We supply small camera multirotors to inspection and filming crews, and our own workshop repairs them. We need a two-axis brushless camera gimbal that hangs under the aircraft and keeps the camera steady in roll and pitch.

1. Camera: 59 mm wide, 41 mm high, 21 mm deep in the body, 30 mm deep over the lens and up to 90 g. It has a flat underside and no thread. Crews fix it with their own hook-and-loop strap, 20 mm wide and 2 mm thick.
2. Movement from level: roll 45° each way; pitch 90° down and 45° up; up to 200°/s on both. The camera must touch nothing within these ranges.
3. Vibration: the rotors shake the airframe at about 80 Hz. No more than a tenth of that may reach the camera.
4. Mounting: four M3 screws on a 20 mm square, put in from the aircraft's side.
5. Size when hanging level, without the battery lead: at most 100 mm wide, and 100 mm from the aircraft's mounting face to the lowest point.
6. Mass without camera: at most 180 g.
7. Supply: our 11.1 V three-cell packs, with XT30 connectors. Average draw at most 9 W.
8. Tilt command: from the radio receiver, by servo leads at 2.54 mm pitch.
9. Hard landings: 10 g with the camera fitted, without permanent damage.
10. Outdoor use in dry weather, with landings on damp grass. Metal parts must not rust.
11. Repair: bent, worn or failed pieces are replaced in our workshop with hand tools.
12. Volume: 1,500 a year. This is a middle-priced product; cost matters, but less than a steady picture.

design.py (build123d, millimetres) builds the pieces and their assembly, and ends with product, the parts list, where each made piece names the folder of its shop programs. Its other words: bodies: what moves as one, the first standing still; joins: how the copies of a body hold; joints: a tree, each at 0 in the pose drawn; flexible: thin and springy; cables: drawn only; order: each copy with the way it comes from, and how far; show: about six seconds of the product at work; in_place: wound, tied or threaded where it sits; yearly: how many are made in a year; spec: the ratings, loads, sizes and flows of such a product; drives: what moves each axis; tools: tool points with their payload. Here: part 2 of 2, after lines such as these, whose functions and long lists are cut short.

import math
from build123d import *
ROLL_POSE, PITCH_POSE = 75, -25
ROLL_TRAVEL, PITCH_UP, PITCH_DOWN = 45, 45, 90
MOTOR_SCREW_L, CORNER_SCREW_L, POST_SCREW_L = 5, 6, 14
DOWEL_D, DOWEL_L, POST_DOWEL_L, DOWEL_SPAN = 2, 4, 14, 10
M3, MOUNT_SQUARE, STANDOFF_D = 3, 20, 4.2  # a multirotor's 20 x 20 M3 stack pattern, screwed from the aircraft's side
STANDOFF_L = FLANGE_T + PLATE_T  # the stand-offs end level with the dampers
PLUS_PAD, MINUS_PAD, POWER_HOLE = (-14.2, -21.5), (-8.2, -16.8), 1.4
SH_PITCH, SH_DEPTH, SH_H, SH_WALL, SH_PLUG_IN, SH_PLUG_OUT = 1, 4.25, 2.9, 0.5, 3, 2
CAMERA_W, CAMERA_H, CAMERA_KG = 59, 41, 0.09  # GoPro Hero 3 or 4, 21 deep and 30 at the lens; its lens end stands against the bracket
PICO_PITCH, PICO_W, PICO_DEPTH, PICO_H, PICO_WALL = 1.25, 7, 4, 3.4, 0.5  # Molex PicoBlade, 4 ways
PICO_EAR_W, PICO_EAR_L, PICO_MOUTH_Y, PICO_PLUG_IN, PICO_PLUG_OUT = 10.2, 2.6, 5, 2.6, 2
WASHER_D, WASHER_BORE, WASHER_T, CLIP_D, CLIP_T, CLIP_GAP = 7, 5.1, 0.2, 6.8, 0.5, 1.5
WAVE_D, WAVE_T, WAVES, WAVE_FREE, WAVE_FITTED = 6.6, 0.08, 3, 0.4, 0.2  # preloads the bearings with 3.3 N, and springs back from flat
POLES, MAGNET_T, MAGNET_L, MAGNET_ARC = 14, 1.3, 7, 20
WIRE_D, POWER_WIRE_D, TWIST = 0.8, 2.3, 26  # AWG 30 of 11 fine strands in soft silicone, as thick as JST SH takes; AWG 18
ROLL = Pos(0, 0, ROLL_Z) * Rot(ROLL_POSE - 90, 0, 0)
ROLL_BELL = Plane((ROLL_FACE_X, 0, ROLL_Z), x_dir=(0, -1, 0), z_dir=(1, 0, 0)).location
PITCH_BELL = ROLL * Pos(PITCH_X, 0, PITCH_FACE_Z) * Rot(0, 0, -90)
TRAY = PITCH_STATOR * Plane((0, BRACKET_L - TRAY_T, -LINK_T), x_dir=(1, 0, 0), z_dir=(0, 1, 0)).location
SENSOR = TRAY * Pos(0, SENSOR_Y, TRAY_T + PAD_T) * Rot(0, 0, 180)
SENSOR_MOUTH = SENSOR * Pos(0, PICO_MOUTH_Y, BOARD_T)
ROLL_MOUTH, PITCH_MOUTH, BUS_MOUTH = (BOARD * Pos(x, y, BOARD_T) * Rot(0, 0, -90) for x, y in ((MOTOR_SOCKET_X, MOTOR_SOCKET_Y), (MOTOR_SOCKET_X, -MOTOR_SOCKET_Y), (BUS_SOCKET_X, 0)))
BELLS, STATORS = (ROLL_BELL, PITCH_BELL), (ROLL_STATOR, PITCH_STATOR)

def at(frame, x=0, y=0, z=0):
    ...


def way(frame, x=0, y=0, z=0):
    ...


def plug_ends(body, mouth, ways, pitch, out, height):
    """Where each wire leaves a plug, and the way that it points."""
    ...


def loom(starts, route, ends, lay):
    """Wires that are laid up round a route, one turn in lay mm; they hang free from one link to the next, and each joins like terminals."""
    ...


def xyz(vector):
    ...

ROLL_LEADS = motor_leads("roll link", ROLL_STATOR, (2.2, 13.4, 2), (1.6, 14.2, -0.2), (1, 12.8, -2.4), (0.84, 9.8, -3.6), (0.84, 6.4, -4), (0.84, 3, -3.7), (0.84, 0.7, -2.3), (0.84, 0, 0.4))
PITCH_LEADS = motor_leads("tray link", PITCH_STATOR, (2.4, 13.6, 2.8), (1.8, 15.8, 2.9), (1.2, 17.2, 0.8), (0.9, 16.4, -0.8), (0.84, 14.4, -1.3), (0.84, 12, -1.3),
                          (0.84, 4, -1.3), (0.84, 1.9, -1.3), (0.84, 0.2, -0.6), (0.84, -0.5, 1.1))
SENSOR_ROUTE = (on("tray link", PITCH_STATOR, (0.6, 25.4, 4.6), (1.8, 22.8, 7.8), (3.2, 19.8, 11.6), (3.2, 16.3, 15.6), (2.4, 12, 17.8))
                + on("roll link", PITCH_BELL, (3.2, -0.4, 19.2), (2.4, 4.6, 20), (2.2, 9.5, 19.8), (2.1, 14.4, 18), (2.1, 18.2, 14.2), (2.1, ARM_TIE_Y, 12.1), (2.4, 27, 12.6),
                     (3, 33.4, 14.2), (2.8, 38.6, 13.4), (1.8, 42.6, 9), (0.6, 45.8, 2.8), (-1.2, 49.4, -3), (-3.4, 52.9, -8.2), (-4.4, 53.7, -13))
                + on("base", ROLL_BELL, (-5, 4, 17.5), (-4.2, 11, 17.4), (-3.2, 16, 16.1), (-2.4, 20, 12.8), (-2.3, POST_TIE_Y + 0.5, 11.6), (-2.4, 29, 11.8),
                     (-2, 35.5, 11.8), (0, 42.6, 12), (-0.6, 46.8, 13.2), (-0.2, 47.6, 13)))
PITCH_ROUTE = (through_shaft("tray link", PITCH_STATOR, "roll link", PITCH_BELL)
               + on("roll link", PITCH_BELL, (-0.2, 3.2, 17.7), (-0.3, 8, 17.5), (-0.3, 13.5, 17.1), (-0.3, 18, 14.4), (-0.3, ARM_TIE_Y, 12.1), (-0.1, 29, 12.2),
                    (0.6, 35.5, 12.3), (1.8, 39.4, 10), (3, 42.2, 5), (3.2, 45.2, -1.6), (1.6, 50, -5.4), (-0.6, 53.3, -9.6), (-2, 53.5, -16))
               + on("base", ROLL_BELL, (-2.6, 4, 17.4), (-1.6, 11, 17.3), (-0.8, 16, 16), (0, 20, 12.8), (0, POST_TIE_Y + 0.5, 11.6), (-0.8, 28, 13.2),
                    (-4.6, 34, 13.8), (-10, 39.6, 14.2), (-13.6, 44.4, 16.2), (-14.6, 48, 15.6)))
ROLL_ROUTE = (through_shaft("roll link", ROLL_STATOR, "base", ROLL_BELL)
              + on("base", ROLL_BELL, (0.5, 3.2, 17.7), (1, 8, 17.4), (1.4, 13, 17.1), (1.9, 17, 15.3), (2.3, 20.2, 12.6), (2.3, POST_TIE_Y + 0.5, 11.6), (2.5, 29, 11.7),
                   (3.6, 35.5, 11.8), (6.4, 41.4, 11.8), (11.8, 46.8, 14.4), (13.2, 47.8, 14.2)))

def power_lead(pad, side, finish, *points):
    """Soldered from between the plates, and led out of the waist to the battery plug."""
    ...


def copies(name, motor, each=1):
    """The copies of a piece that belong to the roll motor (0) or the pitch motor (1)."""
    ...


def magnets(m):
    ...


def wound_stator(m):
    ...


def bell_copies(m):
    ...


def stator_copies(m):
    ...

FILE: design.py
def motor_joins(m, arm):
    n = m + 1
    return [[f"Flux ring-{n}", arm, "press"], [f"Bell cap-{n}", f"Flux ring-{n}", "glue"], [f"Shaft-{n}", f"Bell cap-{n}", "press"],
            *([c, f"Flux ring-{n}", "glue"] for c in sum(magnets(m), [])),
            *([c, f"Motor base-{n}", "press"] for c in copies("Bearing outer ring", m, 2) + copies("Motor dowel", m, 2)),
            [f"Stator core-{n}", f"Motor base-{n}", "glue"], [f"Circlip-{n}", f"Shaft-{n}", "snap"]]


def put(names, direction=None, travel=20):
    step = {"put": [names] if isinstance(names, str) else names}
    return {**step, "from": xyz(direction), "travel": travel} if direction else step


def joint_steps(m, joint, arm, arm_dowels, link):
    """One motor is built into its ring arm, and the next link is screwed to its base."""
    n, up = m + 1, way(BELLS[m], z=1)
    outer, inner = copies("Bearing outer ring", m, 2), copies("Bearing inner ring", m, 2)
    return [
        {"group": f"{joint} stator", "steps": [put(f"Motor base-{n}"), put([outer[1], inner[1]], -up, 14), put(f"Bearing sleeve-{n}", -up, 12),
                                               put([outer[0], inner[0]], -up, 8), put(copies("Motor dowel", m, 2), -up, 6), put(wound_stator(m), up, 12)]},
        {"group": f"{joint} bell", "steps": [put(f"Bell cap-{n}"), put(f"Shaft-{n}", up, 18), put(f"Flux ring-{n}", -up, 16), *(put(seven, -up, 14) for seven in magnets(m))]},
        {"group": f"{joint} joint", "steps": [put(arm), put(arm_dowels, way(BELLS[m], y=1), 6), put(f"@{joint} bell", up, 16), put(f"Wave washer-{n}", -up, 16),
                                              put(f"@{joint} stator", -up, 16), put(f"Shim washer-{n}", -up, 5), put(f"Circlip-{n}", -up, 5),
                                              put(link, -up, 8), put(BASE_SCREWS[m], -up, 8)]},
    ]


BASE_SCREWS = (copies("Motor screw", 0, 4), copies("Bracket screw", 0, 4))
STANDOFFS, POST_DOWELS, SIDE_DOWELS, TRAY_DOWELS = copies("Standoff", 0, 4), copies("Post dowel", 0, 2), copies("Corner dowel", 0, 2), copies("Corner dowel", 1, 2)
UP, ROLL_AXIS, PITCH_AXIS = Vector(0, 0, 1), way(ROLL_BELL, z=1), way(PITCH_BELL, z=1)
CAMERA_CENTRE = at(TRAY, 0, CAMERA_W / 2, -CAMERA_H / 2)
LEVEL = {"roll": -ROLL_POSE, "pitch": -PITCH_POSE}
ALUMINIUM, BLACK = "aluminium 6061-T6", "black anodised"
BEARING = "ball bearing SMR95ZZ 5x9x3"
STATOR = "wound brushless motor stator 2206, 12 slots, epoxy-coated, 100 turns in star, 14.4 ohm, 12 V 0.8 A"
MAGNET = f"neodymium arc magnet N45SH {MAGNET_L} x 4.3 x {MAGNET_T}"

product = {
    "name": "Two-axis brushless camera gimbal",
    "yearly": 1500,
    "pieces": {
        "Airframe plate": {"folder": "airframe_plate", "material": ALUMINIUM, "finish": BLACK},
        "Damper": {"folder": "damper", "material": "silicone", "finish": "black rubber"},
        "Controller board": {"folder": "controller_board", "material": "FR4", "finish": "#1d1f22 plastic"},
        "Joint cover": {"folder": "joint_cover", "material": "FR4", "finish": "#1d1f22 plastic"},
        "Spacer": {"folder": "spacer", "material": "mild steel S235", "finish": "zinc steel"},
        "Post": {"folder": "post", "material": ALUMINIUM, "finish": BLACK},
        "Side arm": {"folder": "side_arm", "material": ALUMINIUM, "finish": BLACK},
        "Roll arm": {"folder": "roll_arm", "material": ALUMINIUM, "finish": BLACK},
        "Tray bracket": {"folder": "tray_bracket", "material": ALUMINIUM, "finish": BLACK},
        "Tray": {"folder": "tray", "material": ALUMINIUM, "finish": BLACK},
        "Motor base": {"folder": "motor_base", "material": ALUMINIUM, "finish": BLACK},
        "Bell cap": {"folder": "bell_cap", "material": ALUMINIUM, "finish": BLACK},
        "Flux ring": {"folder": "flux_ring", "material": "mild steel S235", "finish": "blackened steel"},
        "Shaft": {"folder": "shaft", "material": "stainless steel 420", "finish": "blackened steel"},
        "Bearing sleeve": {"folder": "bearing_sleeve", "material": "brass C360", "finish": "brass"},
        "Sensor board": {"folder": "sensor_board", "material": "FR4", "finish": "#0b4f86 plastic"},
        "Sensor pad": {"folder": "sensor_pad", "material": "foam", "finish": "black foam"},
        "Stator core": {"bought": STATOR, "material": "steel", "finish": "dark green paint", "grams": 7.4},
        "Winding": {"bought": STATOR, "material": "copper", "finish": "copper", "grams": 4.5},
        "Lead holder": {"bought": STATOR, "material": "PA6", "finish": "black plastic", "grams": 0.07},
        "North magnet": {"bought": f"{MAGNET}, north pole on the inner face", "material": "neodymium", "finish": "nickel", "grams": 0.29},
        "South magnet": {"bought": f"{MAGNET}, south pole on the inner face", "material": "neodymium", "finish": "nickel", "grams": 0.29},
        "Bearing outer ring": {"bought": BEARING, "material": "stainless steel 440C", "finish": "steel", "grams": 0.4},
        "Bearing inner ring": {"bought": BEARING, "material": "stainless steel 440C", "finish": "steel", "grams": 0.2},
        "Wave washer": {"bought": f"bearing preload wave washer {WASHER_BORE} x {WAVE_D} x {WAVE_T}, free height {WAVE_FREE}", "material": "spring steel",
                        "finish": "blackened steel", "grams": 0.01, "flexible": True},
        "Shim washer": {"bought": f"brass shim washer 5 x {WASHER_D} x {WASHER_T}", "material": "brass", "finish": "brass", "grams": 0.03},
        "Circlip": {"bought": "external circlip without lugs SW5, 5 x 0.5", "material": "spring steel", "finish": "blackened steel", "grams": 0.06, "flexible": True},
        "Motor screw": {"bought": f"ISO7045 M2x{MOTOR_SCREW_L}", "finish": "blackened steel"},
        "Bracket screw": {"bought": f"ISO10642 M2x{MOTOR_SCREW_L}", "finish": "blackened steel"},
        "Corner screw": {"bought": f"ISO7045 M2x{CORNER_SCREW_L}", "finish": "blackened steel"},
        "Post screw": {"bought": f"ISO7045 M2x{POST_SCREW_L}", "finish": "blackened steel"},
        "Post washer": {"bought": "ISO7089 M2", "finish": "blackened steel"},
        "Motor dowel": {"bought": f"ISO2338 {DOWEL_D}x{DOWEL_L}", "material": "stainless steel A1", "finish": "steel"},
        "Corner dowel": {"bought": f"ISO2338 {DOWEL_D}x{DOWEL_L}", "material": "stainless steel A1", "finish": "steel"},
        "Post dowel": {"bought": f"ISO2338 {DOWEL_D}x{POST_DOWEL_L}", "material": "stainless steel A1", "finish": "steel"},
        "Standoff": {"bought": f"STANDOFF M{M3}x{STANDOFF_L}", "finish": "zinc steel"},
        "Receiver header": {"bought": "right-angle pin header 1 x 4, 2.54 mm", "material": "brass", "finish": "tin", "grams": 0.3},
        "Motor socket": {"bought": "socket JST SM03B-SRSS-TB, 3 ways, 1 A", "material": "PA6", "finish": "#e8dcc0 plastic", "grams": 0.06},
        "Motor plug": {"bought": "plug JST SHR-03V-S-B, 3 ways, 1 A", "material": "PA6", "finish": "white plastic", "grams": 0.05},
        "Bus socket": {"bought": "socket JST SM04B-SRSS-TB, 4 ways, 1 A", "material": "PA6", "finish": "#e8dcc0 plastic", "grams": 0.07},
        "Bus plug": {"bought": "plug JST SHR-04V-S-B, 4 ways, 1 A", "material": "PA6", "finish": "white plastic", "grams": 0.06},
        "Sensor socket": {"bought": "socket Molex PicoBlade 53261-0471, 4 ways", "material": "PA6", "finish": "#f3dfbd plastic", "grams": 0.15},
        "Sensor plug": {"bought": "plug Molex PicoBlade 51021-0400, 4 ways", "material": "PA6", "finish": "white plastic", "grams": 0.08},
        "Battery plug": {"bought": "battery plug XT30U-M, 2 ways, 12 V 15 A", "material": "PA6", "finish": "yellow plastic", "grams": 0.9},
        "Arm tie": {"bought": "miniature cable tie 2 x 80", "material": "PA6", "finish": "black plastic", "grams": 0.1, "flexible": True},
        "Post tie": {"bought": "miniature cable tie 2 x 80", "material": "PA6", "finish": "black plastic", "grams": 0.1, "flexible": True},
        "Safety tie": {"bought": "cable tie 2.5 x 150", "material": "PA6", "finish": "black plastic", "grams": 0.4, "flexible": True},
    },
    "bodies": {
        "base": ["Airframe plate-1", "Controller board-1", "Post-1", *bell_copies(0)],
        "roll link": ["Roll arm-1", "Side arm-1", "Arm tie-1", *stator_copies(0), *bell_copies(1)],
        "tray link": ["Tray bracket-1", "Tray-1", "Sensor pad-1", "Sensor board-1", "Sensor socket-1", "Sensor plug-1", *stator_copies(1)],
    },
    "joins": [
        *motor_joins(0, "Post-1"), *motor_joins(1, "Side arm-1"),
        *([c, holder, "press"] for group, holder in ((STANDOFFS, "Airframe plate-1"), (POST_DOWELS, "Post-1"), (SIDE_DOWELS, "Side arm-1"), (TRAY_DOWELS, "Tray-1")) for c in group),
        *([f"Damper-{k + 1}", plate, "snap"] for k in range(4) for plate in ("Airframe plate-1", "Controller board-1")),
        *([part, "Controller board-1", "solder"] for part in ("Receiver header-1", "Motor socket-1", "Motor socket-2", "Bus socket-1")),
        ["Motor plug-1", "Motor socket-1", "press"], ["Motor plug-2", "Motor socket-2", "press"], ["Bus plug-1", "Bus socket-1", "press"],
        ["Joint cover-1", "Controller board-1", "glue"],
        ["Sensor pad-1", "Tray-1", "glue"], ["Sensor board-1", "Sensor pad-1", "glue"],
        ["Sensor socket-1", "Sensor board-1", "solder"], ["Sensor plug-1", "Sensor socket-1", "press"],
        ["Arm tie-1", "Side arm-1", "tie"], ["Post tie-1", "Post-1", "tie"], ["Safety tie-1", "Airframe plate-1", "tie"],
    ],
    # At every tilt the camera clears the base: by 1.6 mm within ROLL_TRAVEL, and by 0.8 mm beyond it.
    "joints": [
        {"name": "roll", "type": "hinge", "on": "base", "moves": "roll link", "at": xyz(ROLL_BELL.position), "axis": xyz(ROLL_AXIS)},  # no stop: it turns all round
        {"name": "pitch", "type": "hinge", "on": "roll link", "moves": "tray link", "at": xyz(PITCH_BELL.position), "axis": xyz(PITCH_AXIS),
         "range": [-PITCH_POSE - PITCH_UP, -PITCH_POSE + PITCH_DOWN]},  # the range in use: no piece stops it there
    ],
    # Direct drive at 0.075 N m/A: 0.3 A held, 0.74 A stalled on 11.1 V less the diode. With the camera against the bracket, roll holds 0.006 N m.
    "drives": [
        {"joint": "roll", "by": ["North magnet-1", "Winding-1"], "rated": 0.022, "peak": 0.055, "speed": 200, "brake": False},
        {"joint": "pitch", "by": [magnets(1)[0][0], "Winding-2"], "rated": 0.022, "peak": 0.055, "speed": 200, "brake": False},
    ],
    "tools": [{"on": "Tray-1", "at": xyz(CAMERA_CENTRE), "payload_kg": CAMERA_KG}],
    # Rails: VBAT, 11.1 V and 1.6 A at most, from a three-cell battery by the red and black leads, through a 3 A fuse and a reverse-polarity diode;
    #   +5V, 60 mA, from the controller's regulator, for processor, USB bridge, receiver header and sensor;
    #   +3V3, 6 mA, from the sensor board's regulator; the USB bridge's own 3.3 V holds the level shifters' gates.
    # Roll motor: driver U2 (DRV8313, 2.5 A), socket J4, three leads through its own shaft.
    # Pitch motor: driver U3, socket J5, three leads through its own shaft, along the side arm and down the post.
    # Gyro and accelerometer (MPU-6050): the processor's I2C bus through level shifters Q1 and Q2, socket J6, four twisted wires (GND, +5V, SDA, SCL) over the pitch motor.
    # There is no brake, encoder or stop button: pulling the battery plug cuts both drives.
    # A motor's crimped leads are threaded through its shaft one by one, and pushed into their plug afterwards.
    "cables": [
        *loom(plug_ends("tray link", SENSOR_MOUTH, 4, PICO_PITCH, PICO_PLUG_OUT, PICO_H / 2), SENSOR_ROUTE, plug_ends("base", BUS_MOUTH, 4, SH_PITCH, SH_PLUG_OUT, SH_H / 2), TWIST),
        *loom(PITCH_LEADS, PITCH_ROUTE, plug_ends("base", PITCH_MOUTH, 3, SH_PITCH, SH_PLUG_OUT, SH_H / 2), 5 * TWIST),
        *loom(ROLL_LEADS, ROLL_ROUTE, plug_ends("base", ROLL_MOUTH, 3, SH_PITCH, SH_PLUG_OUT, SH_H / 2), 5 * TWIST),
        power_lead(PLUS_PAD, 1, "#e8281e plastic", (-7, -23.8, 7.4), (1, -25.8, 5.2), (10, -28, 3.3), (19.5, -30.4, 2), (29, -31.6, 1.6), (39.5, -31, 1.5), (50, -27.8, 1.6), (57, -24.2, 2.1)),
        power_lead(MINUS_PAD, -1, "black rubber", (1.3, -22.4, 7.5), (10, -27.2, 6.3), (18.6, -31.4, 4.9), (28, -34.2, 3.7), (38, -34.2, 3), (49, -30.8, 2.5), (57.5, -27.8, 2.4)),
    ],
    "order": [
        *joint_steps(0, "roll", "Post-1", POST_DOWELS, "Roll arm-1"),
        *joint_steps(1, "pitch", "Side arm-1", SIDE_DOWELS, "Tray bracket-1"),
        {"group": "controller", "steps": [put("Controller board-1"), put(["Receiver header-1", "Motor socket-1", "Motor socket-2", "Bus socket-1"], -UP, 6),
                                          put("Joint cover-1", UP, 6)]},
        {"group": "sensor", "steps": [put("Sensor board-1"), put("Sensor socket-1", way(SENSOR, z=1), 6)]},
        {"group": "tray", "steps": [put("Tray-1"), put(TRAY_DOWELS, PITCH_AXIS, 6)]},
        {"group": "mount", "steps": [put("Airframe plate-1"), put(STANDOFFS, UP, 6)]},
        {"group": "camera carrier", "steps": [put("@pitch joint"), put("@tray", -PITCH_AXIS, 10), put(copies("Corner screw", 1, 2), PITCH_AXIS, 20),
                                              put("Sensor pad-1", way(TRAY, z=1), 6), put("@sensor", way(TRAY, z=1), 8)]},
        put("@roll joint"), put("Spacer-2", -UP, 12), put("Spacer-1", -UP, 8), put("@controller", -UP, 8),
        put(copies("Post washer", 0, 2), -UP, 6), put(copies("Post screw", 0, 2), -UP, 20),
        {"put": ["@camera carrier"], "path": [xyz(-3 * ROLL_AXIS), xyz(way(ROLL, z=40))]}, put(copies("Corner screw", 0, 2), ROLL_AXIS, 20),
        put("Sensor plug-1", way(SENSOR_MOUTH, y=1), 6), put(["Motor plug-1", "Motor plug-2", "Bus plug-1"], ROLL_AXIS, 8),
        {"put": ["Arm tie-1", "Post tie-1"], "in_place": "tied"},
        put("Battery plug-1", UP, 8),
        put([f"Damper-{k + 1}" for k in range(4)], -UP, 10), put("@mount", -UP, 10),
        {"put": ["Safety tie-1"], "in_place": "tied"},
    ],
    "show": [
        {"move": LEVEL, "seconds": 1.4},
        {"move": {"pitch": -PITCH_POSE + PITCH_DOWN}, "seconds": 1},
        {"move": {"pitch": -PITCH_POSE - PITCH_UP}, "seconds": 1.2},
        {"move": {"roll": -ROLL_POSE - ROLL_TRAVEL, "pitch": -PITCH_POSE}, "seconds": 0.8},
        {"move": {"roll": -ROLL_POSE + ROLL_TRAVEL}, "seconds": 1},
        {"move": LEVEL, "seconds": 0.6},
    ],
    "spec": {"grams": 160, "volts": 11.1, "watts": 9, "mates": [["Airframe plate-1", f"holes {MOUNT_SQUARE}"], ["Standoff-1", f"M{M3}"]],
             "loads": [{"on": "Tray-1", "newtons": round(100 * CAMERA_KG), "way": xyz(way(TRAY, z=1)), "at": xyz(at(TRAY, 0, CAMERA_W / 2))}]},
}
